Subject: 200 W servo motor with holding brake

We build servo drives and motors for machine makers, and need an AC servo motor with a holding brake and absolute encoder for small vertical axes. We expect 12,000 a year. A longer 400 W motor with the same cross-section will follow.

On our 230 V drive it must give 200 W: 0.64 N m at 3000 rpm on 1.5 A, 1.92 N m peak on 4.5 A, and 6000 rpm at most. The encoder needs 17 bits a turn, 5 V and RS-485; its battery sits in the cabinet. With power off the brake must hold 2 N m without perceptible play. It gets 24 V ±10% and 0.5 A.

It bolts to existing gearboxes, some with oil up to the joint: 60 mm square flange, pilot 50 h7 x 3, four 5.5 mm holes on a 70 mm circle. Fitters reach the M5 cap screws from behind with a straight key. The shaft stands out 30 mm and is 14 h6 over the outer 25, with a 5 mm parallel key and an M5 end thread. It carries 196 N across at the middle of the key and 68 N along either way, for 20,000 bearing hours at rated speed.

Leads aside, keep it within 170 mm behind the mounting face, 50 mm above the shaft axis, 2 kg, and 0.3 kg cm² of rotor inertia. It works at -20 to 40 °C in oil mist: IP65, insulation class F. Power, brake and encoder have separate 6 mm leads that leave toward the shaft end, finish in round IP65 plugs with 4, 3 and 9 contacts, and withstand a 200 N pull.

Works cost should stay below 95 euros. We wind and assemble in-house, and have machining, grinding, presswork, casting, moulding, powder metal, forging, sheet metal and extrusion available here or from regular suppliers.

# The design

**What the flange leaves me**

The 60 mm square and the mounting screws fix the cross-section. The screws stand 24.75 mm from both centre lines and an M5 head has a radius of 4.25, so I notch the body's corners to 20.2 mm from the middle. That leaves 0.3 mm beside the head and a straight way for the key along the whole body. The largest round bore with a useful wall is then 54 mm, with 3 mm left at the flats.

The 196 N acts at the middle of the key, 16.5 mm in front of the face. With bearing centres 9.5 and 72 mm behind it, the front bearing carries 196 x 88.5 / 62.5 = 278 N and the rear one 82 N. I could put the rear bearing behind the brake, at about 118 mm, and cut the front load to some 243 N. But then the brake's air gap would have to be set blind, between bearings. I keep the brake behind both, where it is open until the last covers go on.

The front bearing is a 6202, fixed both ways. The rear is a 6001, free to slide against a wave washer of 100 N, which outweighs the 68 N thrust, so the rotor doesn't float. An outward pull makes 168 N on the front bearing. Its equivalent load is about 0.56 x 278 + 1.8 x 168 = 458 N, which gives some 26,000 hours at 3000 rpm for a 7.65 kN bearing. The shaft is C45. Bending at the front bearing is 196 x 26 mm = 5.1 N m, or about 15 MPa on 15 mm. Even tripled by the circlip's groove, that is far below C45's fatigue strength of some 250 MPa, so the seats set its diameters.

**Torque from a 27 mm rotor**

A permanent-magnet rotor 27.2 mm across and 27 mm long needs an average shear of 0.64 / (π/2 x 0.0272² x 0.027) = 20 kPa at rated torque. An induction rotor would add rotor losses and magnetising current in the same small space, so I use neodymium magnets. Ten poles and twelve teeth have a cogging period of 6 degrees; two magnet rows offset by 3 degrees cancel most of it.

The drive asks for 0.43 N m/A. That makes 0.43/√3 x 628 = 156 V between phases at 6000 rpm, below the 230 V supply.

A one-piece stator would have to be wound by needle through openings of 1.7 mm. I split it into twelve tooth stacks, wind each in the open and slide them together by tongue and groove. Each takes 176 turns of 0.25 mm wire: 8.6 mm² of copper in a coil side of about 16.8 mm², or 51%. The price of the short stack is 0.75 A in each wire, about 15 A/mm², and 12 x 0.75² x 4.8 = 32 W of copper loss when cold, or some 46 W at 125 °C. The housing has to carry that away.

The welded ring is shrunk into the housing. At its loosest the grip is 0.061 mm on diameter. With the housing at 100 °C, aluminium outgrows steel by 11e-6 x 54 x 80 = 0.0475 mm, so 0.0135 mm remains. I estimate 18 N m of hold, still to be tested, and leave out a key.

**A brake without play**

A spring-applied brake with friction on both sides needs only 2 / (2 x 0.25 x 0.0184) = 217 N. Its disc, however, slides on a hub, and 0.05 mm of clearance at a radius of 8 mm already lets the shaft rock by 0.36 degrees. I choose a permanent-magnet brake, whose armature hangs on a leaf spring riveted to it and screwed to a pressed-on hub. Nothing in that path slides.

With one friction face it needs 435 N net. Six magnet segments should pull about 560 N, of which the spring takes 440 N/mm x 0.28 mm = 123 N. To release, 24 V across 48 ohms drives 0.5 A through 840 turns and pushes the flux across a bypass gap of 0.85 mm, and the spring lifts the armature.

The balance is fine, so the pole lengths are ground, the aluminium spacer between them sets the faces level, and a shim picked in steps of 0.02 mm sets the stroke. The armature thins from 3 to 1.2 mm at its rim to save inertia.

**Five lengths of body**

The stator housing is extruded 6063: the wall needs no draft, and the 400 W motor takes a longer cut of the same profile. The flange, brake housing, end plate and encoder cover are die cast in A380. If a die costs 25,000 euros and makes 60,000 parts in five years, it adds 0.42 euros to each, far less than cutting such hollow pieces from bar. The castings get draft, and machining is kept to seats, joint faces and holes. The cost aim also decides for sintered poles, which come out of the press nearly finished, and for a bought encoder, 37 mm across and 28 high.

M3 screws can't share the corners with the mounting screws, so they stand beside the notches in a pinwheel. The cover's screws use the mirrored places. Each of the four joints between the lengths has a spigot with a 1.5 mm O-ring, squeezed by 23%. The shaft seal's spring side faces the gearbox oil, and a second small seal keeps brake dust from the encoder.

**Three ways out for the leads**

Each lead leaves through a moulded rubber piece that is gasket and bush in one, under a glass-filled nylon hood or lid. Rubber alone won't hold 200 N, so a TPU block is moulded onto each jacket and trapped in a pocket. It fuses over π x 6 x 3.5 = 66 mm², so the pull makes 3 MPa. Phase cores are soldered to a ring-shaped board on the coil pins; brake and encoder cores end in keyed plugs. The encoder's cores have a loop, so that they plug in with the cover held back.

**Building it up on the rotor**

The rear bearing is 28 mm across and the stator's bore is 28, so it can't go on before the stator. The flange goes on the finished rotor first, then the housed stator, the rear bearing, the brake housing with its poles, and the shimmed hub with armature. End plate, encoder and cover close the rear. Press forces go through the shaft's ends and the inner rings, not through the balls. For service, four cover screws open the encoder, which has to be drawn off its taper once its plug, its centre screw and two ear screws are out. The front bearing is bonded in, so it is changed with its flange.

**Check against the brief**

- 0.64 and 1.92 N m, 200 W, 1.5 and 4.5 A: to be tested on the bench; the winding is laid out for 0.43 N m/A.
- 6000 rpm on 230 V: to be tested; the back EMF is 156 V, which leaves room for the winding's own drop.
- Encoder: met by the bought unit, with 17 bits, 5 V and RS-485.
- Brake, 2 N m: missed. It is reached at a friction of 0.25, but at 0.2, or hot with the largest step between the poles, I expect only 1.6 N m. The faces must be run in and each brake tested. A vertical axis could still drop its load, so before release the brake must be made stronger, for 2 / (0.2 x 0.0184) = 543 N net even when hot and at the largest step, and still let go on 24 V ±10% and 0.5 A. Magnets, bypass gap, coil and spring have to be worked out together for that, which may take some of the 18.5 mm of length still free, and add inertia. The model doesn't have this stronger brake yet; it still has the one described above.
- Brake play: met; no sliding joint. The spring's wind-up is to be tested.
- Release at 24 V ±10%: to be tested. I expect 74 N of remaining pull against 88 N of spring hot at low voltage, and 102 against 130 cold at high voltage. These thin margins stay open: the stronger brake's coil and spring must widen them. With reversed polarity it won't let go, so I have to ask whether your supply keeps it fixed.
- Brake current, 0.5 A: missed. 26.4 V across 48 ohms makes 0.55 A, and about 0.65 A at -20 °C. The new coil needs more resistance, unless your supply can give 0.65 A, which you haven't confirmed yet.
- Flange, pilot, shaft, key, thread and access from behind: met, with 60 mm square, pilot 49.98 x 3, 5.5 mm holes on 70 mm, 13.99 mm over the shaft's outer 25, 5 mm key and M5.
- Gearbox oil up to the joint: the shaft seal's tightness is to be tested.
- Shaft loads and 20,000 hours: met on rating life, about 26,000 hours; the grease's life in a hot motor is to be tested.
- Length: met, 151.5 of 170 mm. Height: met, 43.6 of 50 mm at the encoder lid. The brake lead leaves straight behind the power hood and has to climb over it, so the machine must leave it about 62 mm over the axis there.
- Mass: estimated at 1.5 to 1.65 kg; to be weighed. Inertia: estimated at 0.24 kg cm²; to be tested.
- IP65, -20 to 40 °C and class F: to be tested. Wire and papers are class F, but the PBT caps still have to be proved at that temperature, and at 15 A/mm² the winding's heat is the first thing to measure. If it passes 155 °C, the stack must grow.
- Leads and plugs: met, three 6 mm leads toward the shaft end, with 4, 3 and 9 contacts in IP65 plugs. The 200 N pull: to be tested.
- 12,000 a year: not shown yet. The castings, mouldings, sintered pieces and stampings are designed for dies and moulds, but the hours to wind 144,000 coils and assemble the motors have to be worked out.
- 400 W sister: met in layout; 27 mm more stack doubles the torque at the same shear. The housing, stack and shaft grow, and the brake end stays.
- 95 euros: not costed. Pieces and work have to be priced before dies are ordered. The castings, extrusion, sintered poles and bought encoder serve it.

design.py (build123d, millimetres) builds the pieces and their assembly, and ends with product, the parts list, where each made piece names the folder of its shop programs. Its other words: bodies: what moves as one, the first standing still; joins: how the copies of a body hold; joints: a tree, each at 0 in the pose drawn; stops: copies that meet at the end of a range; cables: drawn only; order: each copy with the way it comes from, and how far; show: about six seconds of the product at work; stands: false if it is held, hung or bolted down; mounted: what a wall, door or bench holds; bends: pressed aside as the other moves; carries: the load of its use; yearly: how many are made in a year; spec: the ratings, loads, sizes and flows of such a product; drives: what moves each axis; tolerances: datums, sizes and fits that matter, by piece. Part 1 of 3:

FILE: design.py
"""200 W AC servo motor on a 60 mm flange, with permanent-magnet holding brake and absolute encoder.

Round pieces have their axis along z, which points to the rear, and their top toward +y.
A size that ends in _AT is a station: millimetres behind the mounting face.
"""
import math
from collections import namedtuple

from build123d import *


# Body: a square with notched corners, in five sections
SIDE, BODY_LENGTH = 60, 151.5
NOTCH, NOTCH_R, CORNER_R = 20.2, 4, 2.5  # clears the head of an M5 cap screw
HOUSING_AT, BRAKE_HOUSING_AT, PLATE_AT, COVER_AT = 9, 69.5, 114.5, 119
HOUSING_LENGTH, BRAKE_HOUSING_LENGTH = BRAKE_HOUSING_AT - HOUSING_AT, PLATE_AT - BRAKE_HOUSING_AT
PLATE_T, COVER_LENGTH = COVER_AT - PLATE_AT, BODY_LENGTH - COVER_AT
STOCK, SWEEP_R = 0.5, 45  # machining stock on castings; a radius that clears their corners
SHORT_DRAFT, BRAKE_HOUSING_DRAFT, COVER_DRAFT = 1.5, 0.7, 0.8
LEAD_IN = 0.5

# Mounting face: flange 60, pilot 50 h7, four holes on PCD 70
EAR_T, EAR_R, FACE_EDGE = 6.5, 4.8, 0.3
PILOT_D, PILOT_H, PILOT_PLAY = 50, 3, 0.02
BOLT_CIRCLE, BOLT_HOLE = 70, 5.5
RECESS_OUTER_R, RECESS_INNER_R, RECESS_AT = 20.2, 14.5, -1

# M3 housing screws stand in a pinwheel; those of the cover in the mirror image of the tie screws
FRONT_X, FRONT_Y, REAR_X, REAR_Y = 17.3, 27.2, 16.8, 26.8
FRONT_SCREWS, TIE_SCREWS = ([(x, y), (-y, x), (-x, -y), (y, -x)] for x, y in ((FRONT_X, FRONT_Y), (REAR_X, REAR_Y)))
COVER_SCREWS = [(-x, y) for x, y in TIE_SCREWS]
POCKET_X, POCKET_Y, POCKET_D = 16.2, 26, 3.6  # cored pockets in the corners that have no screw
POCKETS = [(-POCKET_X, POCKET_Y), (-POCKET_Y, -POCKET_X), (POCKET_X, -POCKET_Y), (POCKET_Y, POCKET_X)]
M3, M3_CLOSE, M3_FREE, M25 = 3, 3.2, 3.4, 2.5
M25_FREE, M2, M2_FREE = 2.9, 2, 2.4
TAP_DRILL = {2: 1.6, 2.5: 2.05, 3: 2.5, 5: 4.2}
PITCH = {2: 0.4, 2.5: 0.45, 3: 0.5, 5: 0.8}
THREAD_DEPTH, DRILL_DEPTH = 8, 9.5  # blind M3 holes
FRONT_HEAD_SINK, FRONT_HEAD_ROOM, HEAD_NOTCH_DRAFT = 3.3, 7, 3
COVER_HEAD_SINK, TIE_HEAD_POCKET, COVER_HEAD_R = 3.2, 4.5, 3.1

# Spigots, each with an O-ring of 1.5 mm cord
FRONT_SPIGOT_D, SPIGOT_D, SPIGOT_LENGTH = 53, 54, 5.2
SPIGOT_PLAY, SPIGOT_BORE_DEPTH = 0.04, 6  # fine turned, H7/g6
CORD, GROOVE_DEPTH, GROOVE_W, GROOVE_LAND = 1.5, 1.15, 2.1, 1.1
RAMP_LENGTH, RAMP_ANGLE = 1.3, 20  # at each bore's mouth, which is 0.25 wider than the ring

# Oil seal 15 x 25 x 5
SEAL_OD, SEAL_W, SEAL_AT, SEAL_STOP_D = 25, 5, -2.5, 23
DUST_SEAL_OD, DUST_SEAL_W = 16, 3  # 9 x 16 x 3, between brake and encoder

# Bearings: a bonded 6202, and a 6001 that slides against a wave washer of 100 N, which outweighs the rated thrust of 68 N
Bearing = namedtuple("Bearing", "bore outside width inner_od ball at")
FRONT_BEARING = Bearing(15, 35, 11, 21.4, 6, 4)
REAR_BEARING = Bearing(12, 28, 8, 17.1, 4.8, 68)
BEARING_GRIP, BOSS_END_AT = 0.01, 18.5
WAVE_OD, WAVE_ID, WAVE_T, WAVE_H = 27, 21, 0.4, 1.4  # 2.2 high when free
Circlip = namedtuple("Circlip", "groove slot t lug width hole gap")
BORE_CLIP = Circlip(37, 1.6, 1.5, 5.4, 3.4, 2.5, 6.8)  # DIN 472 35 x 1.5
BEARING_CLIP = Circlip(14.3, 1.1, 1, 3.6, 2.2, 1.7, 3.3)  # DIN 471 15 x 1

# Output shaft: 14 h6 x 30, DIN 6885 key 5 x 5 x 22.5 tight in a P9 keyway, end thread M5 x 10
SHAFT_D, SHAFT_PLAY, TIP_AT, USABLE = 14, 0.01, -30, 25
KEY_W, KEY_EDGE, KEY_GRIP, JACK_HOLE_AT = 5, 0.3, 0.02, -21.5
KEYWAY_W, KEYWAY_LENGTH, KEYWAY_DEPTH = KEY_W - KEY_GRIP, 22.5, 3
KEYWAY_AT, KEYWAY_ANGLE = -16.5, 43
END_THREAD, END_THREAD_DEPTH, END_DRILL_DEPTH, CENTRE_EDGE = 5, 10, 11.5, 0.3
COLLAR_D, CORE_SEAT_D, CORE_GRIP = 19, 16, 0.03
NECK_D, HUB_SEAT_D = 11.8, 10
TAPER_D, TAPER_AT, TAPER_LENGTH, TAPER = 9, 120, 15, 0.1  # the encoder's 1:10 taper
RELIEF_W, RELIEF_DEPTH = 1.2, 0.2  # grinding reliefs

# Stator: 12 tooth stacks with tongue and groove
TEETH, SHEET, SHEETS, STACK_AT = 12, 0.5, 54, 25
STACK = SHEET * SHEETS
STATOR_D, STATOR_BORE, BOND, PROFILE_BORE = 54, 28, 0.02, 52
# The wound teeth are clamped on a mandrel and laser welded into a ring, in grooves on the outside and to 2 short of the ends. The ring is
# gauged to 0/-0.02, a fixture clocks it to the window, and the housing, bored H6, is shrunk on at 180 C
STATOR_GRIP, WELD_GROOVE = 0.1, 0.25
TOOTH_W, TIP_W, TIP_EDGE_Y, TIP_Y = 4.8, 5.6, 14.6, 15.2
YOKE_Y, TONGUE_R, TONGUE_CIRCLE_R = 23.6, 0.6, 25.7
FIRST_TOOTH_ANGLE = 112.5
SADDLE_H, SADDLE_R, WIRE_NOTCH_W = 2, 0.5, 7.6
INNER_WALL_W, INNER_WALL_T, INNER_WALL_H = 7.4, 0.85, 3.5
OUTER_WALL_W, OUTER_WALL_T, OUTER_WALL_H = 11.8, 1, 5.3
PEG_D, PEG_LENGTH, PEG_HOLE = 1.5, 2, 1.6
LINER_T, LINER_OVERHANG, CUFF_T, CUFF_W = 0.2, 1.5, 0.25, 10
INNER_FLAP_Y, OUTER_FLAP_Y = 22, 18  # where the liner's two flaps end
COIL_INNER_Y, COIL_OUTER_Y = TIP_Y + LINER_T, YOKE_Y - LINER_T
COIL_INNER_BUILD, COIL_OUTER_BUILD, TAIL_D = 1.2, 3, 0.3
PIN_X, PIN_Y, PIN_D, PIN_HOLE = 2.8, 24.8, 1, 0.99
PIN_LENGTH, PIN_POINT, PIN_SINK = 6, 0.15, 2
PIN_BOSS_D, PIN_BOSS_H = 2.6, 3.5
BOARD_OD, BOARD_ID, BOARD_T = 53, 29, 1.6
BOARD_HOLE, TERMINAL_R = 1.2, 20
BOARD_AT = STACK_AT + STACK + OUTER_WALL_H

# Rotor: 10 poles in two rows, offset by half a cogging period
POLES, ROW_OFFSET = 10, 3
CORE_D, RIB_W, RIB_H = 21.6, 0.8, 0.5
MAGNET_R, MAGNET_EDGE, MAGNET_ANGLE, WRAP_T = 13.45, 1.05, 31.2, 0.15
BALANCE_D, BALANCE_T, BALANCE_EDGE = 24, 3, 0.3

# Permanent-magnet brake, 2 N m
BRAKE_AT, PARTITION_T, BRAKE_PILOT_DEPTH = 80, 3, 0.8
BRAKE_SCREW_CIRCLE, SHAFT_WAY_D = 41, 19
POLE_D, POLE_LENGTH, POLE_FLANGE_T = 48, 27, 4
INNER_POLE_D, INNER_POLE_BORE = 32, 22
OUTER_POLE_BORE, OUTER_POLE_FLOOR, BYPASS_GAP = 42.4, 4.2, 0.85
POLE_NOTCH_W, POLE_NOTCH_Y = 6.4, 18.7  # the way for the bobbin's terminals
POLE_SCREW_CIRCLE, POLE_HEAD_ROOM, POLE_HEAD_SINK = 39, 5, 1.5
SPACER_T, SPACER_COLLAR, SPACER_PLAY, SPACER_EDGE = 2.05, 4, 0.06, 0.3
SEGMENT_ID, SEGMENT_OD, SEGMENT_T, SEGMENT_ANGLE, SEGMENT_CORNER = 34.2, 46, 2, 52, 1
NEST_ANGLE, NEST_R, NEST_PLAY = 106, 1.5, 0.1  # each nest of the spacer takes two magnet segments
OUTER_POLE_AT, POLE_FACE_AT = BRAKE_AT + POLE_FLANGE_T + SPACER_T, BRAKE_AT + POLE_LENGTH
OUTER_POLE_LENGTH, BOBBIN_AT = POLE_FACE_AT - OUTER_POLE_AT, OUTER_POLE_AT + OUTER_POLE_FLOOR
BOBBIN_LENGTH, BOBBIN_WALL, BOBBIN_PLAY = 15.2, 0.9, 0.2
BOBBIN_ROOT_R, BRAKE_COIL_D = 0.3, 41.8
BLOCK_LENGTH, BLOCK_TOP, BRAKE_PIN_X = 2.2, 21.6, 1.25
KEY_RIB_W, KEY_RIB_T, KEY_RIB_H = 1.2, 0.8, 3
COIL_PLUG_W, COIL_PLUG_T, COIL_PLUG_H, COIL_PLUG_Y = 5.6, 3.2, 8, 22.1
CONTACT_FLOAT = 0.15  # each way along the row of pins, whose pitch scatters by 0.08
LINING_T, LINING_PLAY = 1.2, 0.4
AIR_GAP, ARMATURE_D, ARMATURE_T, ARMATURE_BORE = 0.28, 46, 3, 26.5
ARMATURE_RIM_T = 1.2  # thin at the rim, where the flux has room, to keep the rotor's inertia low
LEAF_OD, LEAF_ID, LEAF_T, LEAF_CIRCLE = 40, 29, 0.6, 35
RIVET_D, LEAF_HOLE, HEAD_ROOM, RIVET_HEAD_ROOM, RIVET_HEAD_SINK = 2, 2.1, 4.5, 4, 1.5
ARMATURE_AT = POLE_FACE_AT + AIR_GAP
HUB_AT = ARMATURE_AT + ARMATURE_T + LEAF_T
HUB_ARM_W, HUB_ARM_T, HUB_FLANGE_D, HUB_BOSS_D, HUB_LENGTH = 5, 3, 19, 16, 10
HUB_EDGE, HUB_GRIP = 0.3, 0.025  # pressed on, H6 on h5
# The shim is picked in steps of 0.02 from the depth between pole face and shaft shoulder; a dial on the armature's back then reads the stroke
SHIM_ID, SHIM_OD, SHIM_T = 10.1, 16, 0.5

# Earth point on the stator housing, under the power hood and from its front; it is kept free of paint
EARTH_X, EARTH_Y, EARTH_HEADING = 8, 18.3, 210
LUG_D, LUG_T, LUG_BARREL, LUG_REACH = 5.7, 0.75, 3.3, 9
LOCK_WASHER_OD, LOCK_WASHER_T = 5.6, 1  # DIN 7980 M3

# Encoder, 37 across and 28 high
ENCODER_D, ENCODER_H, ENCODER_FOOT = 37, 28, 4
ENCODER_HUB_D, ENCODER_WEB_AT = 12, 139
ENCODER_BASE_H, ENCODER_BOARD_H, EAR_CIRCLE = 12, 21, 42
EAR_ANGLE, SPRING_PLATE_T = 45, 0.3
SOCKET_Y, SOCKET_SIZE, SOCKET_DEPTH = 12.5, 4.5, 3
BOARD_PLUG_W, BOARD_PLUG_T, BOARD_PLUG_H, BOARD_PLUG_GRIP = 10, 3, 4.75, 0.03
PLATE_WEB_T, PLATE_BORE, COVER_END_T = 3.8, 11, 2.5

# Outlets. Heights of a hood count from its underside, lengths from its front
Hood = namedtuple("Hood", "at floor length width height top_width skirt top_length back screw_x screw_y seat lead_z window_x window_y window_w window_length")
POWER_HOOD = Hood(at=44.5, floor=30, length=24, width=27.5, height=12.7, top_width=19.5, skirt=4.2, top_length=17.5, back=5.5,
                  screw_x=10, screw_y=9.5, seat=5.2, lead_z=5.5, window_x=-4.5, window_y=18.25, window_w=8, window_length=4.5)
BRAKE_HOOD = Hood(at=79.5, floor=29.3, length=20.5, width=30, height=11.6, top_width=14, skirt=1.6, top_length=13, back=4.7,
                  screw_x=11.3, screw_y=8.5, seat=3.4, lead_z=5, window_x=0, window_y=10.1, window_w=9, window_length=6)
COIL_LEAD_AT = BRAKE_HOOD.at + BRAKE_HOOD.window_y
HOOD_WALL, HOOD_HEAD_D, HOOD_BOSS_D = 2, 5.4, 8.4
HOOD_FRONT_R, HOOD_REAR_R, HOOD_EDGE_R = 1, 4, 0.6
HOOD_FRONT_DRAFT = 3  # the mould's halves shut on each other in the lead's doorway
COLLAR_WALL, COLLAR_DEPTH, SEAT_MARGIN, SEAT_R = 0.8, 2.8, 0.5, 2  # under the hoods
GASKET_T, GASKET_GAP, BUSH_D = 1, 0.8, 8.6
HOOD_STOP_D, LID_STOP_D, STOP_PLAY = 4.6, 4, 0.1  # bosses round the screws, which stand on the housing through the gaskets
BUSH_SQUEEZE, BUSH_LENGTH = 0.4, 3
# A block is moulded onto each lead's jacket, and lies in a pocket behind the bush: it takes pull, push and twist
ANCHOR_W, ANCHOR_LENGTH, ANCHOR_D, ANCHOR_EAR, ANCHOR_FOOT = 12, 3.5, 8, 2.3, 4.7
ANCHOR_PLAY, POCKET_WALL, CORES_WAY = 0.2, 1.4, 6.4
JACKET_END = BUSH_LENGTH + ANCHOR_LENGTH
POCKET_END = JACKET_END + ANCHOR_PLAY + POCKET_WALL
BOX_AT, BOX_W, BOX_LENGTH, BOX_R = 139, 30, 21, 2
BOX_WALL, BOX_SEAM, BOX_DRAFT = 2.5, 38, 2
BOX_ROOM_W, BOX_BAY, BOX_WINDOW_W, BOX_WINDOW_LENGTH = 16, 6, 13, 8.5
LID_SCREWS = [(x, y) for y in (-6.9, 6.9) for x in (-11.3, 11.3)]
LID_T, LID_SEAT, LID_BEVEL, LID_HEAD_D, BAND_W = 2.4, 1.3, 1, 5, 17
BAND_SECTIONS = [(0, 5.2, 0.9), (7, 4.7, 0.9), (BOX_LENGTH, 2.6, 0.1)]  # from the front, height of the crest, crown
LID_ROOM_H = 1.2
LID_THREAD_DEPTH, LID_DRILL_DEPTH = 5, 6.2
LEAD_D, CORE_WIRE_D = 6, 1.4
PLUG_D, PLUG_BODY_D, PLUG_LENGTH = 20, 17, 42
BOOT_D, BOOT_TIP_D, BOOT_LENGTH = 10, 8, 7
PLUG_SLEEVE_D, PLUG_INSERT_LENGTH = 14, 12  # the mating ends

# Blank labels on the right side: station of the middle, length, height
Label = namedtuple("Label", "at length height")
RATING_LABEL, BRAKE_LABEL, LABEL_T, LABEL_R = Label(40, 48, 35), Label(94, 28, 20), 0.15, 1.5

TOP = Plane(origin=(0, 0, 0), x_dir=(-1, 0, 0), z_dir=(0, 1, 0))  # looks down on a housing; its y runs to the rear
ON_BASE = (Align.CENTER, Align.CENTER, Align.MIN)


# Sketches that several pieces share

def polar(r, angle):
    return r * math.cos(math.radians(angle)), r * math.sin(math.radians(angle))


def circle_of(diameter, count, start):
    return [polar(diameter / 2, start + 360 * k / count) for k in range(count)]


def outline(corners, plane=Plane.XY):
    """A closed figure through corners (x, y), or (x, y, radius) where they are rounded."""
    with BuildSketch(plane) as figure:
        with BuildLine():
            Polyline(*[c[:2] for c in corners], close=True)
        make_face()
        for x, y, radius in (c for c in corners if len(c) == 3):
            fillet(figure.vertices().sort_by_distance((x, y, 0))[0], radius)
    return figure.sketch


def half_section(corners):
    """A figure of (radius, z), to be revolved about z."""
    return outline(corners, Plane.XZ)


def ring_section(inside_d, outside_d, start, end):
    return half_section([(inside_d / 2, start), (outside_d / 2, start), (outside_d / 2, end), (inside_d / 2, end)])


def drill_section(d, depth, thread=None, thread_depth=0):
    """A blind hole down from z = 0, with its drill point, and its thread at the major diameter."""
    mouth = [(thread / 2, 0), (thread / 2, -thread_depth), (d / 2, -thread_depth)] if thread else [(d / 2, 0)]
    return half_section([(0, 0), *mouth, (d / 2, -depth), (0, -depth - 0.3 * d)])


def tapped_hole(thread, thread_depth, drill_depth):
    with BuildPart() as hole:
        revolve(drill_section(TAP_DRILL[thread], drill_depth, thread, thread_depth), Axis.Z)
    return hole.part


def body_corners():
    """The body's cross section."""
    corner = [(SIDE / 2, NOTCH, CORNER_R), (NOTCH, NOTCH, NOTCH_R), (NOTCH, SIDE / 2, CORNER_R)]
    return [(c * x - s * y, s * x + c * y, r) for c, s in ((1, 0), (0, 1), (-1, 0), (0, -1)) for x, y, r in corner]


def drafted_body(start, end, angle):
    """A cast length of the body, which is full size at its start."""
    base = Plane.XY.offset(start)
    with BuildPart() as prism:
        extrude(outline(body_corners(), base), end - start)
        draft(prism.faces().filter_by(Plane.XY, reverse=True), base, angle)
    return prism.part


def core_pins(places, d, face, depth):
    """Tapered pins of the die, which take the thick corners out from a joint face; a negative depth points forward."""
    with BuildPart() as pins:
        with BuildSketch(Plane.XY.offset(face)):
            with Locations(*places):
                Circle(d / 2)
        extrude(amount=depth, taper=3)
    return pins.part


def spigot_contour(d, root, way):
    """From the tip of a spigot to its root; way is 1 if it points to the rear."""
    r, tip = (d - SPIGOT_PLAY) / 2, root + way * SPIGOT_LENGTH
    return [(r - LEAD_IN / 2, tip), (r, tip - way * LEAD_IN), (r, root)]


def groove_span(root, way):
    return sorted((root + way * GROOVE_LAND, root + way * (GROOVE_LAND + GROOVE_W)))


def spigot_cuts(d, root, way):
    """What the lathe takes off round a spigot: its tip, its diameter, the joint face and the O-ring's groove."""
    contour = spigot_contour(d, root, way)
    tip, inside = contour[0][1], d / 2 - 3.5
    return [half_section([(inside, tip), *contour, (SWEEP_R, root), (SWEEP_R, tip + way), (inside, tip + way)]),
            ring_section(d - 2 * GROOVE_DEPTH, d + 1, *groove_span(root, way))]


def bore_contour(d, mouth, floor):
    """From the chamfered mouth of a bore to its floor."""
    way = math.copysign(1, floor - mouth)
    return [(d / 2 + LEAD_IN * 0.6, mouth), (d / 2, mouth + way * LEAD_IN), (d / 2, floor)]


def spigot_bore_contour(d, mouth, floor):
    """From the mouth of a bore, down the ramp that squeezes the O-ring, to its floor."""
    way = math.copysign(1, floor - mouth)
    return [(d / 2 + RAMP_LENGTH * math.tan(math.radians(RAMP_ANGLE)), mouth), (d / 2, mouth + way * RAMP_LENGTH), (d / 2, floor)]


def bore_cut(contour):
    return half_section([(0, contour[0][1]), *contour, (0, contour[-1][1])])


# Front flange

FLANGE_PILOT = [((PILOT_D - PILOT_PLAY) / 2 - LEAD_IN, -PILOT_H), ((PILOT_D - PILOT_PLAY) / 2, LEAD_IN - PILOT_H), ((PILOT_D - PILOT_PLAY) / 2, 0)]
FLANGE_SEAL_BORE = bore_contour(SEAL_OD, SEAL_AT, SEAL_AT + SEAL_W)
FLANGE_BEARING_BORE = [*bore_contour(FRONT_BEARING.outside + BOND, BOSS_END_AT, FRONT_BEARING.at),
                       (SEAL_STOP_D / 2, FRONT_BEARING.at), (SEAL_STOP_D / 2, SEAL_AT + SEAL_W)]
BORE_CLIP_AT = FRONT_BEARING.at + FRONT_BEARING.width
BOLT_HOLES = circle_of(BOLT_CIRCLE, 4, 45)
FLANGE_CORE_JOINT = SEAL_AT + SEAL_W - STOCK  # where the cores of the two die halves meet


def flange_notches():
    """Room for the four screw heads, open to the edge."""
    with BuildPart() as notches:
        for k in range(4):
            with BuildSketch(Plane.XY.offset(FRONT_HEAD_SINK).rotated((0, 0, 90 * k))):
                SlotCenterPoint((FRONT_X, SIDE / 2), (FRONT_X, FRONT_Y), FRONT_HEAD_ROOM)
            extrude(amount=-FRONT_HEAD_SINK - 1, taper=-HEAD_NOTCH_DRAFT)
    return notches.part


def flange_casting():
    pilot, spigot, seat, seal = PILOT_D / 2 + STOCK, FRONT_SPIGOT_D / 2 + STOCK, FRONT_BEARING.outside / 2, SEAL_OD / 2
    spigot_end, boss_end, pocket = HOUSING_AT + SPIGOT_LENGTH + STOCK, BOSS_END_AT + STOCK, 3
    hub = [(seal - 0.3, SEAL_AT), (RECESS_INNER_R, SEAL_AT, 0.6), (RECESS_INNER_R + 0.7, RECESS_AT, 0.8), (RECESS_OUTER_R - 0.9, RECESS_AT, 0.8),
           (RECESS_OUTER_R, -PILOT_H, 0.6), (pilot - 0.1, -PILOT_H), (pilot, -STOCK, 0.6), (spigot + 1, -STOCK),
           (spigot + 1, HOUSING_AT + STOCK), (spigot + 0.1, HOUSING_AT + STOCK, 0.6), (spigot - 0.1, spigot_end),
           (spigot - 3.1, spigot_end), (spigot - 3.7, pocket, 0.8), (seat + 3.7, pocket, 0.8), (seat + 3, boss_end), (seat - 0.2, boss_end),
           (seat - 0.85, FRONT_BEARING.at + STOCK, 0.6), (SEAL_STOP_D / 2 - 0.4, FRONT_BEARING.at + STOCK),
           (SEAL_STOP_D / 2 - 0.7, FLANGE_CORE_JOINT), (seal - 0.7, FLANGE_CORE_JOINT)]
    with BuildPart() as casting:
        with BuildSketch(Plane.XY.offset(-STOCK)):
            RectangleRounded(SIDE, SIDE, EAR_R)
        extrude(amount=EAR_T + STOCK, taper=SHORT_DRAFT)
        add(drafted_body(-STOCK, HOUSING_AT + STOCK, SHORT_DRAFT))
        Cylinder(pilot - 1, 2 * boss_end, mode=Mode.SUBTRACT)
        revolve(half_section(hub), Axis.Z)
        add(flange_notches(), mode=Mode.SUBTRACT)
        add(core_pins(POCKETS, POCKET_D, HOUSING_AT + STOCK, pocket - HOUSING_AT - STOCK), mode=Mode.SUBTRACT)
    return casting.part


def make_front_flange():
    with BuildPart() as flange:
        add(flange_casting())
        revolve(half_section([*FLANGE_PILOT, (SWEEP_R, 0), (SWEEP_R, -PILOT_H)]), Axis.Z, mode=Mode.SUBTRACT)
        revolve(ring_section(0, FRONT_SPIGOT_D, BOSS_END_AT, BOSS_END_AT + 1), Axis.Z, mode=Mode.SUBTRACT)
        for cut in (*spigot_cuts(FRONT_SPIGOT_D, HOUSING_AT, 1), bore_cut(FLANGE_SEAL_BORE), bore_cut(FLANGE_BEARING_BORE),
                    ring_section(0, BORE_CLIP.groove, BORE_CLIP_AT, BORE_CLIP_AT + BORE_CLIP.slot)):
            revolve(cut, Axis.Z, mode=Mode.SUBTRACT)
        with Locations(*BOLT_HOLES):
            Hole(BOLT_HOLE / 2)
        with Locations(*FRONT_SCREWS):
            Hole(M3_FREE / 2)
        mounting_face = flange.faces().filter_by(Plane.XY).filter_by_position(Axis.Z, -FACE_EDGE, FACE_EDGE)[0]
        chamfer(mounting_face.edges().filter_by(lambda e: (e @ 0.5).length > PILOT_D / 2), FACE_EDGE)  # its rim and the bolt holes
    return flange.part


# Stator housing: a length of extruded profile

SHOULDER = STACK_AT - HOUSING_AT
# A relief at the shoulder lets the first sheet lie flat
HOUSING_BORE = [*spigot_bore_contour(STATOR_D, HOUSING_LENGTH, SHOULDER + RELIEF_W), (STATOR_D / 2 + RELIEF_DEPTH, SHOULDER + RELIEF_W / 2),
                (STATOR_D / 2 + RELIEF_DEPTH, SHOULDER), *spigot_bore_contour(FRONT_SPIGOT_D, 0, SHOULDER)[::-1]]
EARTH_HOLE = (EARTH_X, POWER_HOOD.at + EARTH_Y - HOUSING_AT)


def hood_screws(hood, origin):
    """On the top of the housing that begins at that station: across, and along it."""
    return [(side * hood.screw_x, hood.at + hood.screw_y - origin) for side in (-1, 1)]


def hood_window(hood, origin, plane, inset=0):
    """The way for the wires through the housing's top."""
    with BuildSketch(plane) as window:
        with Locations((hood.window_x, hood.at + hood.window_y - origin)):
            SlotOverall(hood.window_w - 2 * inset, hood.window_length - 2 * inset)
    return window.sketch


def make_stator_housing():
    with BuildPart() as housing:
        extrude(outline(body_corners()), HOUSING_LENGTH)
        revolve(bore_cut(HOUSING_BORE), Axis.Z, mode=Mode.SUBTRACT)
        with Locations(*[Location((x, y, 0), (180, 0, 0)) for x, y in FRONT_SCREWS], *[Location((x, y, HOUSING_LENGTH)) for x, y in TIE_SCREWS]):
            add(tapped_hole(M3, THREAD_DEPTH, DRILL_DEPTH), mode=Mode.SUBTRACT)
        extrude(hood_window(POWER_HOOD, HOUSING_AT, TOP.offset(SIDE / 2)), -SIDE / 4, mode=Mode.SUBTRACT)
        with BuildSketch(TOP.offset(SIDE / 2)):
            with Locations(*hood_screws(POWER_HOOD, HOUSING_AT)):
                Circle(M25 / 2)
            with Locations(EARTH_HOLE):
                Circle(M3 / 2)
        extrude(amount=-SIDE / 4, mode=Mode.SUBTRACT)
    return housing.part


# Brake housing: the rear bearing sits in its front wall, and the brake behind that

BRAKE_FLOOR = BRAKE_AT - BRAKE_HOUSING_AT
REAR_BOSS_END = REAR_BEARING.at - BRAKE_HOUSING_AT - LEAD_IN
WAVE_FLOOR = REAR_BEARING.at + REAR_BEARING.width + WAVE_H - BRAKE_HOUSING_AT
REAR_BEARING_BORE = [*bore_contour(REAR_BEARING.outside + 0.02, REAR_BOSS_END, WAVE_FLOOR), (SHAFT_WAY_D / 2, WAVE_FLOOR), (SHAFT_WAY_D / 2, BRAKE_FLOOR)]
BRAKE_HOUSING_MOUTH = spigot_bore_contour(SPIGOT_D, BRAKE_HOUSING_LENGTH, BRAKE_HOUSING_LENGTH - SPIGOT_BORE_DEPTH)
BRAKE_PILOT = [(POLE_D / 2 + 0.05, BRAKE_FLOOR + BRAKE_PILOT_DEPTH), (POLE_D / 2 + 0.05, BRAKE_FLOOR)]
BRAKE_SCREWS = circle_of(BRAKE_SCREW_CIRCLE, 3, 90)


def brake_housing_pins():
    """Pockets in four corners, and leads for the tie screws' holes in the others."""
    return core_pins(POCKETS, POCKET_D, -STOCK, BRAKE_FLOOR) + core_pins(TIE_SCREWS, M3_CLOSE - STOCK, -STOCK, BRAKE_FLOOR - 2)


def brake_housing_casting():
    spigot, seat, end, tip = SPIGOT_D / 2 + STOCK, REAR_BEARING.outside / 2, BRAKE_HOUSING_LENGTH + STOCK, -SPIGOT_LENGTH - STOCK
    front, rear = BRAKE_FLOOR - PARTITION_T, BRAKE_FLOOR + BRAKE_PILOT_DEPTH
    front_room = [(seat + 2.6, tip), (seat + 3.2, front, 0.8), (spigot - 3.7, front, 0.8), (spigot - 3.1, tip)]
    seat_core = [(0, tip), (seat - 0.2, tip), (seat - 0.2, REAR_BOSS_END), (seat - 0.75, WAVE_FLOOR - STOCK, 0.6),
                 (SHAFT_WAY_D / 2 - 0.3, WAVE_FLOOR - STOCK), (SHAFT_WAY_D / 2 - 0.7, rear), (0, rear)]
    with BuildPart() as casting:
        add(drafted_body(-STOCK, end, BRAKE_HOUSING_DRAFT))
        revolve(half_section([(0, tip), (spigot - 0.1, tip), (spigot + 0.1, -STOCK, 0.6), (spigot + 1, -STOCK), (spigot + 1, 0), (0, 0)]), Axis.Z)
        revolve(half_section(front_room), Axis.Z, mode=Mode.SUBTRACT)
        revolve(ring_section(0, 2 * (seat + 4), tip, REAR_BOSS_END), Axis.Z, mode=Mode.SUBTRACT)
        revolve(half_section(seat_core), Axis.Z, mode=Mode.SUBTRACT)
        revolve(half_section([(0, rear), (spigot - 1.7, rear, 1), (spigot - 0.8, end), (0, end)]), Axis.Z, mode=Mode.SUBTRACT)
        add(brake_housing_pins(), mode=Mode.SUBTRACT)
    return casting.part


def make_brake_housing():
    with BuildPart() as housing:
        add(brake_housing_casting())
        for cut in (*spigot_cuts(SPIGOT_D, 0, -1), bore_cut(REAR_BEARING_BORE), bore_cut(BRAKE_HOUSING_MOUTH), bore_cut(BRAKE_PILOT),
                    ring_section(0, 2 * SWEEP_R, BRAKE_HOUSING_LENGTH, BRAKE_HOUSING_LENGTH + 1)):
            revolve(cut, Axis.Z, mode=Mode.SUBTRACT)
        with Locations(*TIE_SCREWS):
            Hole(M3_CLOSE / 2)
        with Locations(*[(x, y, BRAKE_FLOOR - PARTITION_T / 2) for x, y in BRAKE_SCREWS]):
            Cylinder(M3_FREE / 2, PARTITION_T + 1, mode=Mode.SUBTRACT)
        with Locations(*[(x, y, BRAKE_HOUSING_LENGTH) for x, y in COVER_SCREWS]):
            add(tapped_hole(M3, THREAD_DEPTH, DRILL_DEPTH), mode=Mode.SUBTRACT)
        with BuildSketch(TOP.offset(BRAKE_HOOD.floor)):  # flat seat for the hood
            with Locations((0, BRAKE_HOOD.at + BRAKE_HOOD.length / 2 - BRAKE_HOUSING_AT)):
                RectangleRounded(BRAKE_HOOD.width + 2 * SEAT_MARGIN, BRAKE_HOOD.length + 2 * SEAT_MARGIN, SEAT_R)
        extrude(amount=1, mode=Mode.SUBTRACT)
        extrude(hood_window(BRAKE_HOOD, BRAKE_HOUSING_AT, TOP.offset(SIDE / 2)), -SIDE / 4, mode=Mode.SUBTRACT)
        with BuildSketch(TOP.offset(SIDE / 2)):
            with Locations(*hood_screws(BRAKE_HOOD, BRAKE_HOUSING_AT)):
                Circle(M25 / 2)
        extrude(amount=-SIDE / 4, mode=Mode.SUBTRACT)
    return housing.part


# End plate: carries the encoder, and the lip seal that shuts the brake's dust out

DUST_SEAL_FLOOR = PLATE_T - DUST_SEAL_W
PLATE_HOLE = [*bore_contour(DUST_SEAL_OD, PLATE_T, DUST_SEAL_FLOOR), (PLATE_BORE / 2, DUST_SEAL_FLOOR), (PLATE_BORE / 2, PLATE_T - PLATE_WEB_T)]
PLATE_SEAT_R = EAR_CIRCLE / 2 + 3
EAR_SCREWS = circle_of(EAR_CIRCLE, 2, EAR_ANGLE)


def end_plate_casting():
    spigot, front, rear, web = SPIGOT_D / 2 + STOCK, -SPIGOT_LENGTH - STOCK, PLATE_T + SPIGOT_LENGTH + STOCK, PLATE_T - PLATE_WEB_T
    hub = [(PLATE_BORE / 2 - 0.7, web), (spigot - 3.7, web, 1), (spigot - 3.1, front), (spigot - 0.1, front), (spigot + 0.1, -STOCK, 0.6), (spigot + 1, -STOCK),
           (spigot + 1, PLATE_T + STOCK), (spigot + 0.1, PLATE_T + STOCK, 0.6), (spigot - 0.1, rear), (spigot - 3, rear),
           (PLATE_SEAT_R, PLATE_T + STOCK, 0.6), (DUST_SEAL_OD / 2 - 0.3, PLATE_T + STOCK),
           (DUST_SEAL_OD / 2 - 0.6, DUST_SEAL_FLOOR + STOCK, 0.6), (PLATE_BORE / 2 - 0.5, DUST_SEAL_FLOOR + STOCK)]
    with BuildPart() as casting:
        add(drafted_body(-STOCK, PLATE_T + STOCK, SHORT_DRAFT))
        Cylinder(spigot - 1, 2 * rear, mode=Mode.SUBTRACT)
        revolve(half_section(hub), Axis.Z)
    return casting.part


def make_end_plate():
    with BuildPart() as plate:
        add(end_plate_casting())
        for cut in (*spigot_cuts(SPIGOT_D, 0, -1), *spigot_cuts(SPIGOT_D, PLATE_T, 1), bore_cut(PLATE_HOLE),
                    ring_section(0, 2 * PLATE_SEAT_R, PLATE_T, PLATE_T + 1)):
            revolve(cut, Axis.Z, mode=Mode.SUBTRACT)
        with Locations(*TIE_SCREWS, *COVER_SCREWS):
            Hole(M3_CLOSE / 2)
        with Locations(*EAR_SCREWS):
            Hole(M25 / 2)
    return plate.part


# Encoder cover, with the outlet box cast on

COVER_MOUTH = spigot_bore_contour(SPIGOT_D, 0, SPIGOT_BORE_DEPTH)
BOX_Y, BOX_TOP, BOX_FLOOR = BOX_AT - COVER_AT, BOX_SEAM - GASKET_GAP / 2, SIDE / 2 - 0.5


def cover_room():
    r, depth = SPIGOT_D / 2, COVER_LENGTH - COVER_END_T
    with BuildPart() as room:
        revolve(half_section([(0, -STOCK), (r - 0.3, -STOCK), (r - 1.2, depth, 1.5), (0, depth)]), Axis.Z)
    return room.part


def cover_notches(screws, floor, way):
    """Room for four screw heads in the cover's corners, from their floor toward that end."""
    with BuildPart() as notches:
        for x, y in screws:
            with BuildSketch(Plane.XY.offset(floor)):
                with Locations((x + math.copysign(10 - COVER_HEAD_R, x), y + math.copysign(10 - COVER_HEAD_R, y))):
                    RectangleRounded(20, 20, COVER_HEAD_R)
            extrude(amount=way * (TIE_HEAD_POCKET + STOCK), taper=-3)
    return notches.part


def anchor_pocket(plane, wall=0):
    """In plan, from the outlet's front; with a wall, the frame round it."""
    margin = 2 * (ANCHOR_PLAY + wall)
    with BuildSketch(plane) as pocket:
        with Locations((0, BUSH_LENGTH + ANCHOR_LENGTH / 2)):
            Rectangle(ANCHOR_W + margin, ANCHOR_LENGTH + margin)
    return pocket.sketch


def box_room():
    """The inside of the outlet box: half the bush's seat, the anchor's pocket, the cores' way and the window into the cover."""
    rim, depth, length = TOP.offset(BOX_TOP).shift_origin((0, BOX_TOP, BOX_Y - BOX_LENGTH / 2)), BOX_FLOOR - BOX_TOP, BOX_LENGTH - BOX_WALL - POCKET_END
    with BuildPart() as room:
        with BuildSketch(rim):
            with Locations((0, POCKET_END)):
                RectangleRounded(BOX_ROOM_W, length, 1.5, align=(Align.CENTER, Align.MIN))
                RectangleRounded(BOX_W - 2 * BOX_WALL, BOX_BAY, 1.5, align=(Align.CENTER, Align.MIN))
        extrude(amount=depth, taper=3.5)
        with BuildSketch(rim.offset(depth)):
            with Locations((0, POCKET_END + length / 2)):
                RectangleRounded(BOX_WINDOW_W, BOX_WINDOW_LENGTH, 1.5)
        extrude(amount=-6, taper=3.5)
        extrude(anchor_pocket(rim), -ANCHOR_FOOT, taper=BOX_DRAFT)
        with Locations((0, BOX_SEAM, BOX_Y - BOX_LENGTH / 2)):
            Cylinder((BUSH_D - BUSH_SQUEEZE) / 2, BUSH_LENGTH + JACKET_END)
            Cylinder(CORES_WAY / 2, POCKET_END + 1, align=ON_BASE)
    return room.part


def cover_envelope():
    with BuildPart() as envelope:
        add(drafted_body(-STOCK, COVER_LENGTH, COVER_DRAFT))
        fillet(envelope.faces().sort_by(Axis.Z)[-1].edges(), 1.2)
        with BuildSketch(TOP.offset(BOX_TOP)):
            with Locations((0, BOX_Y)):
                RectangleRounded(BOX_W, BOX_LENGTH, BOX_R)
        extrude(amount=BOX_FLOOR - 1 - BOX_TOP, taper=-BOX_DRAFT)
    return envelope.part


def cover_casting():
    with BuildPart() as casting:
        add(cover_envelope())
        for room in (cover_room(), box_room(), cover_notches(TIE_SCREWS, TIE_HEAD_POCKET, -1), cover_notches(COVER_SCREWS, COVER_LENGTH - COVER_HEAD_SINK, 1)):
            add(room, mode=Mode.SUBTRACT)
    return casting.part


def make_encoder_cover():
    with BuildPart() as cover:
        add(cover_casting())
        revolve(ring_section(0, 2 * SWEEP_R, -1, 0), Axis.Z, mode=Mode.SUBTRACT)
        revolve(bore_cut(COVER_MOUTH), Axis.Z, mode=Mode.SUBTRACT)
        with Locations(*COVER_SCREWS):
            Hole(M3_CLOSE / 2)
        with Locations(*[TOP.location * Pos(x, BOX_Y + y, BOX_TOP) for x, y in LID_SCREWS]):
            add(tapped_hole(M2, LID_THREAD_DEPTH, LID_DRILL_DEPTH), mode=Mode.SUBTRACT)
    return cover.part


# Lid and hoods: z is up from the underside, y runs to the rear

def lid_envelope():
    """A plate with bevelled sides, and a crowned band that rises toward the lead."""
    x, side = BAND_W / 2, BOX_W / 2
    with BuildPart() as band:
        for y, crest, crown in BAND_SECTIONS:
            with BuildSketch(Plane.XZ.offset(BOX_LENGTH / 2 - y)):
                with BuildLine():
                    ThreePointArc((-x, crest - crown), (0, crest), (x, crest - crown))
                    Polyline((x, crest - crown), (x, 0), (-x, 0), (-x, crest - crown))
                make_face()
        loft()
        extrude(outline([(-side, 0), (side, 0), (side, LID_T - LID_BEVEL), (side - LID_BEVEL, LID_T), (LID_BEVEL - side, LID_T),
                         (-side, LID_T - LID_BEVEL)], Plane.XZ), BOX_LENGTH / 2, both=True)
    with BuildPart() as lid:
        with BuildSketch():
            RectangleRounded(BOX_W, BOX_LENGTH, BOX_R)
        extrude(amount=3 * LID_T, taper=BOX_DRAFT)
        add(band.part, mode=Mode.INTERSECT)
        with BuildSketch(Plane.XY.offset(LID_SEAT)):  # the heads lie in open corners
            with Locations(*[(a + math.copysign(LID_HEAD_D / 2, a), b + math.copysign(LID_HEAD_D / 2, b)) for a, b in LID_SCREWS]):
                RectangleRounded(2 * LID_HEAD_D, 2 * LID_HEAD_D, LID_HEAD_D / 2)
        extrude(amount=2 * LID_T, taper=-BOX_DRAFT, mode=Mode.SUBTRACT)
    return lid.part


def make_box_lid():
    underside, axis = Plane.XY.shift_origin((0, -BOX_LENGTH / 2, 0)), -GASKET_GAP / 2
    with BuildPart() as lid:
        add(lid_envelope())
        extrude(anchor_pocket(underside), axis + ANCHOR_EAR + ANCHOR_PLAY, taper=BOX_DRAFT, mode=Mode.SUBTRACT)
        with BuildSketch(underside):
            with Locations((0, POCKET_END)):
                RectangleRounded(BOX_ROOM_W - 2, BOX_LENGTH - BOX_WALL - POCKET_END, 1.5, align=(Align.CENTER, Align.MIN))
                Rectangle(CORES_WAY, 3 * POCKET_WALL)
        extrude(amount=LID_ROOM_H, taper=BOX_DRAFT, mode=Mode.SUBTRACT)
        with Locations(Location((0, -BOX_LENGTH / 2, axis), (-90, 0, 0))):
            Cylinder((BUSH_D - BUSH_SQUEEZE) / 2, JACKET_END + ANCHOR_PLAY / 2, align=ON_BASE, mode=Mode.SUBTRACT)
        with Locations(*[(x, y, -GASKET_GAP) for x, y in LID_SCREWS]):
            Cylinder(LID_STOP_D / 2, GASKET_GAP, align=ON_BASE)
        with Locations(*LID_SCREWS):
            Hole(M2_FREE / 2)
    return lid.part


def make_box_seal():
    """Gasket and lead bush in one; z = 0 is the lead's axis."""
    front = Plane.XZ.offset(BOX_LENGTH / 2)
    with BuildPart() as seal:
        with BuildSketch():
            RectangleRounded(BOX_W, BOX_LENGTH, BOX_R)
            RectangleRounded(BOX_ROOM_W, BOX_LENGTH - 2 * BOX_WALL, 1.5, mode=Mode.SUBTRACT)
            with Locations(*LID_SCREWS):
                Circle(LID_STOP_D / 2 + STOP_PLAY, mode=Mode.SUBTRACT)
        extrude(amount=GASKET_T / 2, both=True)
        for d, mode in ((BUSH_D, Mode.ADD), (LEAD_D, Mode.SUBTRACT)):
            with BuildSketch(front):
                Circle(d / 2)
            extrude(amount=-BUSH_LENGTH, mode=mode)
    return seal.part


def hood_plan(hood):
    x, rear = hood.width / 2, hood.length
    return outline([(-x, 0, HOOD_FRONT_R), (x, 0, HOOD_FRONT_R), (x, rear, HOOD_REAR_R), (-x, rear, HOOD_REAR_R)])


def hood_form(hood, inset=0):
    """A block with sloping sides and back; with an inset, the room inside it."""
    top = hood.height - inset
    side, back = (hood.width - hood.top_width) / 2 / (hood.height - hood.skirt), (hood.length - hood.top_length) / (hood.height - hood.back)
    x, y = hood.top_width / 2 - inset * (math.hypot(1, side) - side), hood.top_length - inset * (math.hypot(1, back) - back)
    with BuildPart() as form:
        with Locations((0, hood.length / 2)):
            Box(hood.width - 2 * inset, hood.length - 2 * inset, hood.height + 1, align=ON_BASE)
        draft(form.faces().sort_by(Axis.Y)[0], Plane.XY, HOOD_FRONT_DRAFT)
        draft(form.faces().filter_by(Plane.XY, reverse=True).sort_by(Axis.Y)[1:], Plane.XY, SHORT_DRAFT)
        corners = form.edges().filter_by(Plane.XY, reverse=True).sort_by(Axis.Y)
        fillet(corners[:2], HOOD_FRONT_R)
        fillet(corners[2:], HOOD_REAR_R - inset)
        extrude(outline([(-x - side * top, 0), (x + side * top, 0), (x, top), (-x, top)], Plane.XZ), 2 * hood.length, both=True, mode=Mode.INTERSECT)
        extrude(outline([(-1, -1), (y + back * (top + 1), -1), (y - back, top + 1), (-1, top + 1)], Plane.YZ), hood.width, both=True, mode=Mode.INTERSECT)
    return form.part


def hood_envelope(hood):
    with BuildPart() as envelope:
        add(hood_form(hood))
        fillet(envelope.faces().sort_by(Axis.Z)[-1].edges().filter_by(lambda e: e.length > 3 and e.center().Y > 1), HOOD_EDGE_R)
        with BuildSketch(Plane.XY.offset(hood.seat)):
            with Locations(*hood_screws(hood, hood.at)):
                Circle(HOOD_HEAD_D / 2)
        extrude(amount=hood.height, taper=-1, mode=Mode.SUBTRACT)
    return envelope.part


def arch(d, height, plane):
    """The doorway of a lead: round above its axis, and widening a little to the floor."""
    with BuildSketch(plane) as door:
        with BuildLine():
            ThreePointArc((d / 2, height), (0, height + d / 2), (-d / 2, height))
            Polyline((-d / 2, height), (-d / 2 - 0.2, 0), (d / 2 + 0.2, 0), (d / 2, height))
        make_face()
    return door.sketch


def hood_shell(hood):
    with BuildPart() as room:
        add(hood_form(hood, HOOD_WALL))
        fillet(room.faces().sort_by(Axis.Z)[-1].edges().filter_by(lambda e: e.length > 3), HOOD_WALL / 4)
        with BuildSketch():
            with Locations(*hood_screws(hood, hood.at)):
                Circle(HOOD_BOSS_D / 2)
        extrude(amount=hood.height, taper=-1, mode=Mode.SUBTRACT)
        extrude(anchor_pocket(Plane.XY, POCKET_WALL), hood.height, taper=-0.6, mode=Mode.SUBTRACT)
    with BuildPart() as shell:
        add(hood_envelope(hood))
        add(room.part, mode=Mode.SUBTRACT)
        extrude(anchor_pocket(Plane.XY), hood.lead_z + ANCHOR_D / 2 + ANCHOR_PLAY, taper=0.6, mode=Mode.SUBTRACT)
        extrude(arch(BUSH_D - BUSH_SQUEEZE, hood.lead_z, Plane.XZ), BUSH_LENGTH + 1, dir=(0, 1, 0), mode=Mode.SUBTRACT)
        extrude(arch(CORES_WAY, hood.lead_z, Plane.XZ), POCKET_END + 0.5, dir=(0, 1, 0), mode=Mode.SUBTRACT)
        with Locations(*[(x, y, -GASKET_GAP) for x, y in hood_screws(hood, hood.at)]):
            Cylinder(HOOD_STOP_D / 2, GASKET_GAP, align=ON_BASE)
        with Locations(*hood_screws(hood, hood.at)):
            Hole(M25_FREE / 2)
    return shell.part


def hood_seal(hood):
    """Gasket, lead bush and a collar that lines the window, in one; z = 0 lies on the housing."""
    axis = GASKET_GAP + hood.lead_z
    with BuildPart() as seal:
        with BuildSketch():
            add(hood_plan(hood))
            with Locations(*hood_screws(hood, hood.at)):
                Circle(HOOD_STOP_D / 2 + STOP_PLAY, mode=Mode.SUBTRACT)
        extrude(amount=GASKET_T)
        extrude(hood_window(hood, hood.at, Plane.XY), -COLLAR_DEPTH)
        extrude(hood_window(hood, hood.at, Plane.XY, COLLAR_WALL), COLLAR_DEPTH, both=True, mode=Mode.SUBTRACT)
        extrude(arch(BUSH_D, axis, Plane.XZ), BUSH_LENGTH, dir=(0, 1, 0))
        with Locations(Location((0, 0, axis), (90, 0, 0))):
            Cylinder(LEAD_D / 2, 3 * BUSH_LENGTH, mode=Mode.SUBTRACT)
    return seal.part


def make_power_hood():
    return hood_shell(POWER_HOOD)


def make_brake_hood():
    return hood_shell(BRAKE_HOOD)


def make_power_seal():
    with BuildPart() as seal:
        add(hood_seal(POWER_HOOD))
        with BuildSketch():  # the earth lug lies on the housing itself
            with Locations(Location((EARTH_X, EARTH_Y), EARTH_HEADING)):
                Circle(LUG_D / 2 + 0.3)
                SlotCenterPoint((LUG_REACH / 2, 0), (LUG_REACH, 0), LUG_BARREL + 0.4)
        extrude(amount=GASKET_T, mode=Mode.SUBTRACT)
    return seal.part


def make_brake_seal():
    return hood_seal(BRAKE_HOOD)


def make_lead_anchor():
    """TPU, which fuses with the lead's PUR jacket over 66 mm2 and holds 300 N; the lead runs along y."""
    with BuildPart() as anchor:
        for height in (ANCHOR_EAR, -ANCHOR_FOOT):
            with BuildSketch():
                Rectangle(ANCHOR_W, ANCHOR_LENGTH)
            extrude(amount=height, taper=1)
        Cylinder(ANCHOR_D / 2, ANCHOR_LENGTH - ANCHOR_PLAY, rotation=(90, 0, 0))
        Cylinder(LEAD_D / 2, 2 * ANCHOR_LENGTH, rotation=(90, 0, 0), mode=Mode.SUBTRACT)
    return anchor.part


def blank_label(label):
    with BuildPart() as film:
        with BuildSketch():
            RectangleRounded(label.length, label.height, LABEL_R)
        extrude(amount=LABEL_T)
    return film.part


def make_rating_label():
    return blank_label(RATING_LABEL)


def make_brake_label():
    return blank_label(BRAKE_LABEL)


# Rotor

CORE_SEAT_AT, CORE_SEAT_END = STACK_AT - BALANCE_T, STACK_AT + STACK + BALANCE_T
HUB_END = HUB_AT + HUB_ARM_T
HUB_SEAT_AT, SHAFT_END = HUB_END - HUB_LENGTH - SHIM_T, TAPER_AT + TAPER_LENGTH

# Diameter, from, to: the ground seats for the pulley, the seal and front bearing, the rear bearing and the brake hub
GROUND_SEATS = [(SHAFT_D - SHAFT_PLAY, TIP_AT, TIP_AT + USABLE), (FRONT_BEARING.bore + BEARING_GRIP, TIP_AT + USABLE, BORE_CLIP_AT),
                (REAR_BEARING.bore + BEARING_GRIP, REAR_BEARING.at, REAR_BEARING.at + REAR_BEARING.width + 1),
                (HUB_SEAT_D + HUB_GRIP, HUB_SEAT_AT, HUB_END + 2 * LEAD_IN)]
# Floor diameter, from, width: the circlip's groove and two grinding reliefs
SHAFT_GROOVES = [(BEARING_CLIP.groove, FRONT_BEARING.at - BEARING_CLIP.slot, BEARING_CLIP.slot),
                 (FRONT_BEARING.bore - 2 * RELIEF_DEPTH, BORE_CLIP_AT - RELIEF_W, RELIEF_W),
                 (REAR_BEARING.bore - 2 * RELIEF_DEPTH, REAR_BEARING.at, RELIEF_W)]


def shaft_contour(stock=0):
    """From the tip to the rear end, with that much grinding stock on the seats and the taper."""
    (out, _, step), (front, _, collar), (rear, shoulder, neck), (hub, hub_start, hub_end) = [(d / 2 + stock, a, b) for d, a, b in GROUND_SEATS]
    core, plain, taper = (CORE_SEAT_D + CORE_GRIP) / 2, FRONT_BEARING.bore / 2, TAPER_D / 2
    return [(out - LEAD_IN, TIP_AT), (out, TIP_AT + LEAD_IN), (out, step + 3 * stock), (front, step + 1.5 + 3 * stock),
            (front, collar), (COLLAR_D / 2 - 0.3, collar), (COLLAR_D / 2, collar + 0.3),
            (COLLAR_D / 2, CORE_SEAT_AT), (core, CORE_SEAT_AT), (core, CORE_SEAT_END), (plain, CORE_SEAT_END + 1.5),
            (plain, shoulder), (rear, shoulder), (rear, neck),
            (NECK_D / 2, neck + LEAD_IN), (NECK_D / 2, hub_start), (hub, hub_start), (hub, hub_end - LEAD_IN),
            (taper + stock, hub_end), (taper + stock, TAPER_AT),
            (taper + stock - TAPER * TAPER_LENGTH / 2, SHAFT_END)]


def make_shaft():
    with BuildPart() as shaft:
        revolve(bore_cut(shaft_contour()), Axis.Z)
        for floor, start, width in SHAFT_GROOVES:
            revolve(ring_section(floor, 2 * COLLAR_D, start, start + width), Axis.Z, mode=Mode.SUBTRACT)
        with BuildSketch(TOP.offset(SHAFT_D / 2 - KEYWAY_DEPTH)):
            with Locations((0, KEYWAY_AT)):
                SlotOverall(KEYWAY_LENGTH, KEYWAY_W, rotation=90)
        extrude(amount=KEYWAY_W, mode=Mode.SUBTRACT)
        with Locations(Location((0, 0, TIP_AT), (180, 0, 0))):
            add(tapped_hole(END_THREAD, END_THREAD_DEPTH, END_DRILL_DEPTH), mode=Mode.SUBTRACT)
        with Locations((0, 0, SHAFT_END)):
            add(tapped_hole(M3, THREAD_DEPTH, DRILL_DEPTH), mode=Mode.SUBTRACT)
        for at, thread, way in ((TIP_AT, END_THREAD, 1), (SHAFT_END, M3, -1)):  # 60 degree centres
            revolve(half_section([(0, at), (thread / 2 + CENTRE_EDGE, at), (0, at + way * (thread / 2 + CENTRE_EDGE) * math.sqrt(3))]),
                    Axis.Z, mode=Mode.SUBTRACT)
    return shaft.part


def rotor_lamination_outline():
    with BuildSketch() as sheet:
        Circle(CORE_D / 2)
        with PolarLocations(CORE_D / 2, POLES, 90 + 180 / POLES):  # ribs between the magnets
            RectangleRounded(2 * RIB_H, RIB_W, 0.25)
    return sheet.sketch


def make_rotor_lamination():
    with BuildPart() as lamination:
        extrude(rotor_lamination_outline(), SHEET)
        Hole(CORE_SEAT_D / 2)
    return lamination.part


def make_magnet():
    """Crowned, so that the flux is nearly sinusoidal."""
    r, left, right = CORE_D / 2 + BOND, 90 + MAGNET_ANGLE / 2, 90 - MAGNET_ANGLE / 2
    with BuildPart() as magnet:
        with BuildSketch():
            with BuildLine():
                ThreePointArc(polar(r, left), (0, r), polar(r, right))
                Line(polar(r, right), polar(r + MAGNET_EDGE, right))
                ThreePointArc(polar(r + MAGNET_EDGE, right), (0, MAGNET_R), polar(r + MAGNET_EDGE, left))
                Line(polar(r + MAGNET_EDGE, left), polar(r, left))
            make_face()
        extrude(amount=STACK / 2)
    return magnet.part


def plain_ring(inside_d, outside_d, length, edge=0):
    with BuildPart() as ring:
        revolve(ring_section(inside_d, outside_d, 0, length), Axis.Z)
        if edge:
            chamfer(ring.edges().filter_by(GeomType.CIRCLE), edge)
    return ring.part


def make_magnet_wrap():
    return plain_ring(2 * MAGNET_R, 2 * (MAGNET_R + WRAP_T), STACK)


def make_balance_ring():
    return plain_ring(CORE_SEAT_D, BALANCE_D, BALANCE_T, BALANCE_EDGE)


# Stator: each tooth points along +y

def tooth_outline():
    half, r = 180 / TEETH, (STATOR_D + STATOR_GRIP) / 2
    heel, tip = YOKE_Y * math.tan(math.radians(half)), (TIP_W / 2, math.sqrt(STATOR_BORE**2 - TIP_W**2) / 2)
    flank = [tip, (TIP_W / 2, TIP_EDGE_Y), (TOOTH_W / 2, TIP_Y), (TOOTH_W / 2, YOKE_Y), (heel, YOKE_Y),
             polar(r - WELD_GROOVE, 90 - half), polar(r, 90 - half + math.degrees(WELD_GROOVE / r))]
    other = [(-x, y) for x, y in flank]
    with BuildSketch() as tooth:
        with BuildLine():
            Polyline(*flank)
            ThreePointArc(flank[-1], (0, r), other[-1])
            Polyline(*other)
            ThreePointArc(other[0], (0, STATOR_BORE / 2), flank[0])
        make_face()
        with Locations(polar(TONGUE_CIRCLE_R, 90 - half)):
            Circle(TONGUE_R - BOND)
        with Locations(polar(TONGUE_CIRCLE_R, 90 + half)):
            Circle(TONGUE_R, mode=Mode.SUBTRACT)
    return tooth.sketch


def make_tooth_lamination():
    with BuildPart() as lamination:
        extrude(tooth_outline(), SHEET)
        with Locations((0, PIN_Y)):  # for the end caps' pegs
            Hole(PEG_HOLE / 2)
    return lamination.part


def make_end_cap():
    """Stands on the stack's end at z = 0, flush with the slots, so that the liners lap over its edges."""
    x, pins = TOOTH_W / 2, [(-PIN_X, PIN_Y), (PIN_X, PIN_Y)]
    with BuildPart() as cap:
        with BuildSketch():
            with Locations((0, PIN_Y)):
                SlotCenterToCenter(2 * PIN_X, PIN_BOSS_D)
        extrude(amount=PIN_BOSS_H, taper=1)
        with Locations((0, PIN_Y, SADDLE_H)):  # cored out between the pins
            Box(2 * PIN_X - PIN_BOSS_D, 2 * PIN_BOSS_D, OUTER_WALL_H, align=ON_BASE, mode=Mode.SUBTRACT)
        split(bisect_by=Plane.XZ.offset(-YOKE_Y - OUTER_WALL_T / 2), keep=Keep.BOTTOM)
        with BuildSketch():
            with Locations((0, YOKE_Y)):
                Rectangle(OUTER_WALL_W, OUTER_WALL_T, align=(Align.CENTER, Align.MIN))
        extrude(amount=OUTER_WALL_H, taper=0.7)
        with Locations((0, YOKE_Y, PIN_BOSS_H)):  # room to wrap the coil's ends round the pins
            Box(WIRE_NOTCH_W, 3 * OUTER_WALL_T, OUTER_WALL_H, align=ON_BASE, mode=Mode.SUBTRACT)
        saddle = [(-x, 0), (x, 0), (x, SADDLE_H, SADDLE_R), (-x, SADDLE_H, SADDLE_R)]
        extrude(outline(saddle, Plane.XZ.offset(-TIP_Y)), YOKE_Y - TIP_Y + OUTER_WALL_T / 2, dir=(0, 1, 0))
        with Locations((0, TIP_Y, 0)):
            Box(INNER_WALL_W, INNER_WALL_T, INNER_WALL_H, align=(Align.CENTER, Align.MAX, Align.MIN))
        with Locations((0, PIN_Y, -PEG_LENGTH)):
            Cylinder(PEG_D / 2, PEG_LENGTH, align=ON_BASE)
        with Locations(*[(a, b, PIN_BOSS_H - PIN_SINK) for a, b in pins]):
            Cylinder(PIN_HOLE / 2, OUTER_WALL_H, align=ON_BASE, mode=Mode.SUBTRACT)
    return cap.part


def make_slot_liner():
    """Its flaps stand open for winding, and are then folded over the coil, where they lap by 4: the way to the iron or the next coil is 8."""
    x, slope = TOOTH_W / 2, (COIL_OUTER_BUILD - COIL_INNER_BUILD) / (COIL_OUTER_Y - COIL_INNER_Y)

    def flank(y, layers):
        return x + LINER_T + COIL_INNER_BUILD + slope * (y - COIL_INNER_Y) + layers * (LINER_T + BOND / 2), y

    fold = [(x, TIP_Y), flank(TIP_Y, 1), flank(INNER_FLAP_Y, 1), flank(INNER_FLAP_Y, 0), flank(COIL_INNER_Y, 0), (x + LINER_T, COIL_INNER_Y),
            (x + LINER_T, COIL_OUTER_Y), flank(COIL_OUTER_Y, 1.05), flank(OUTER_FLAP_Y, 1.05), flank(OUTER_FLAP_Y, 2), flank(YOKE_Y, 2), (x, YOKE_Y)]
    with BuildPart() as liner:
        extrude(outline(fold), STACK / 2 + LINER_OVERHANG, both=True)
    return liner.part


def make_coil():
    """176 turns of 0.25 mm wire, 4.8 ohms, which give the motor 0.43 N m/A; both ends are wrapped round the pins."""
    width, length, r = TOOTH_W + 2 * LINER_T, STACK + 2 * SADDLE_H, SADDLE_R + LINER_T
    with BuildPart() as coil:
        for y, build in ((COIL_INNER_Y, COIL_INNER_BUILD), (COIL_OUTER_Y, COIL_OUTER_BUILD)):
            with BuildSketch(TOP.offset(y)):
                RectangleRounded(width + 2 * build, length + 2 * build, r + build)
        loft(ruled=True)
        with BuildSketch(TOP):
            RectangleRounded(width, length, r)
        extrude(amount=STATOR_D, mode=Mode.SUBTRACT)
        with BuildSketch(Plane.XY.offset(STACK / 2 + PIN_BOSS_H + 0.1)):
            with Locations((-PIN_X, PIN_Y), (PIN_X, PIN_Y)):
                Rectangle(TAIL_D, PIN_Y - COIL_OUTER_Y + 0.5, align=(Align.CENTER, Align.MAX))
                Circle(PIN_D / 2 + BOND + TAIL_D)
                Circle(PIN_D / 2 + BOND, mode=Mode.SUBTRACT)
        extrude(amount=TAIL_D)
    return coil.part
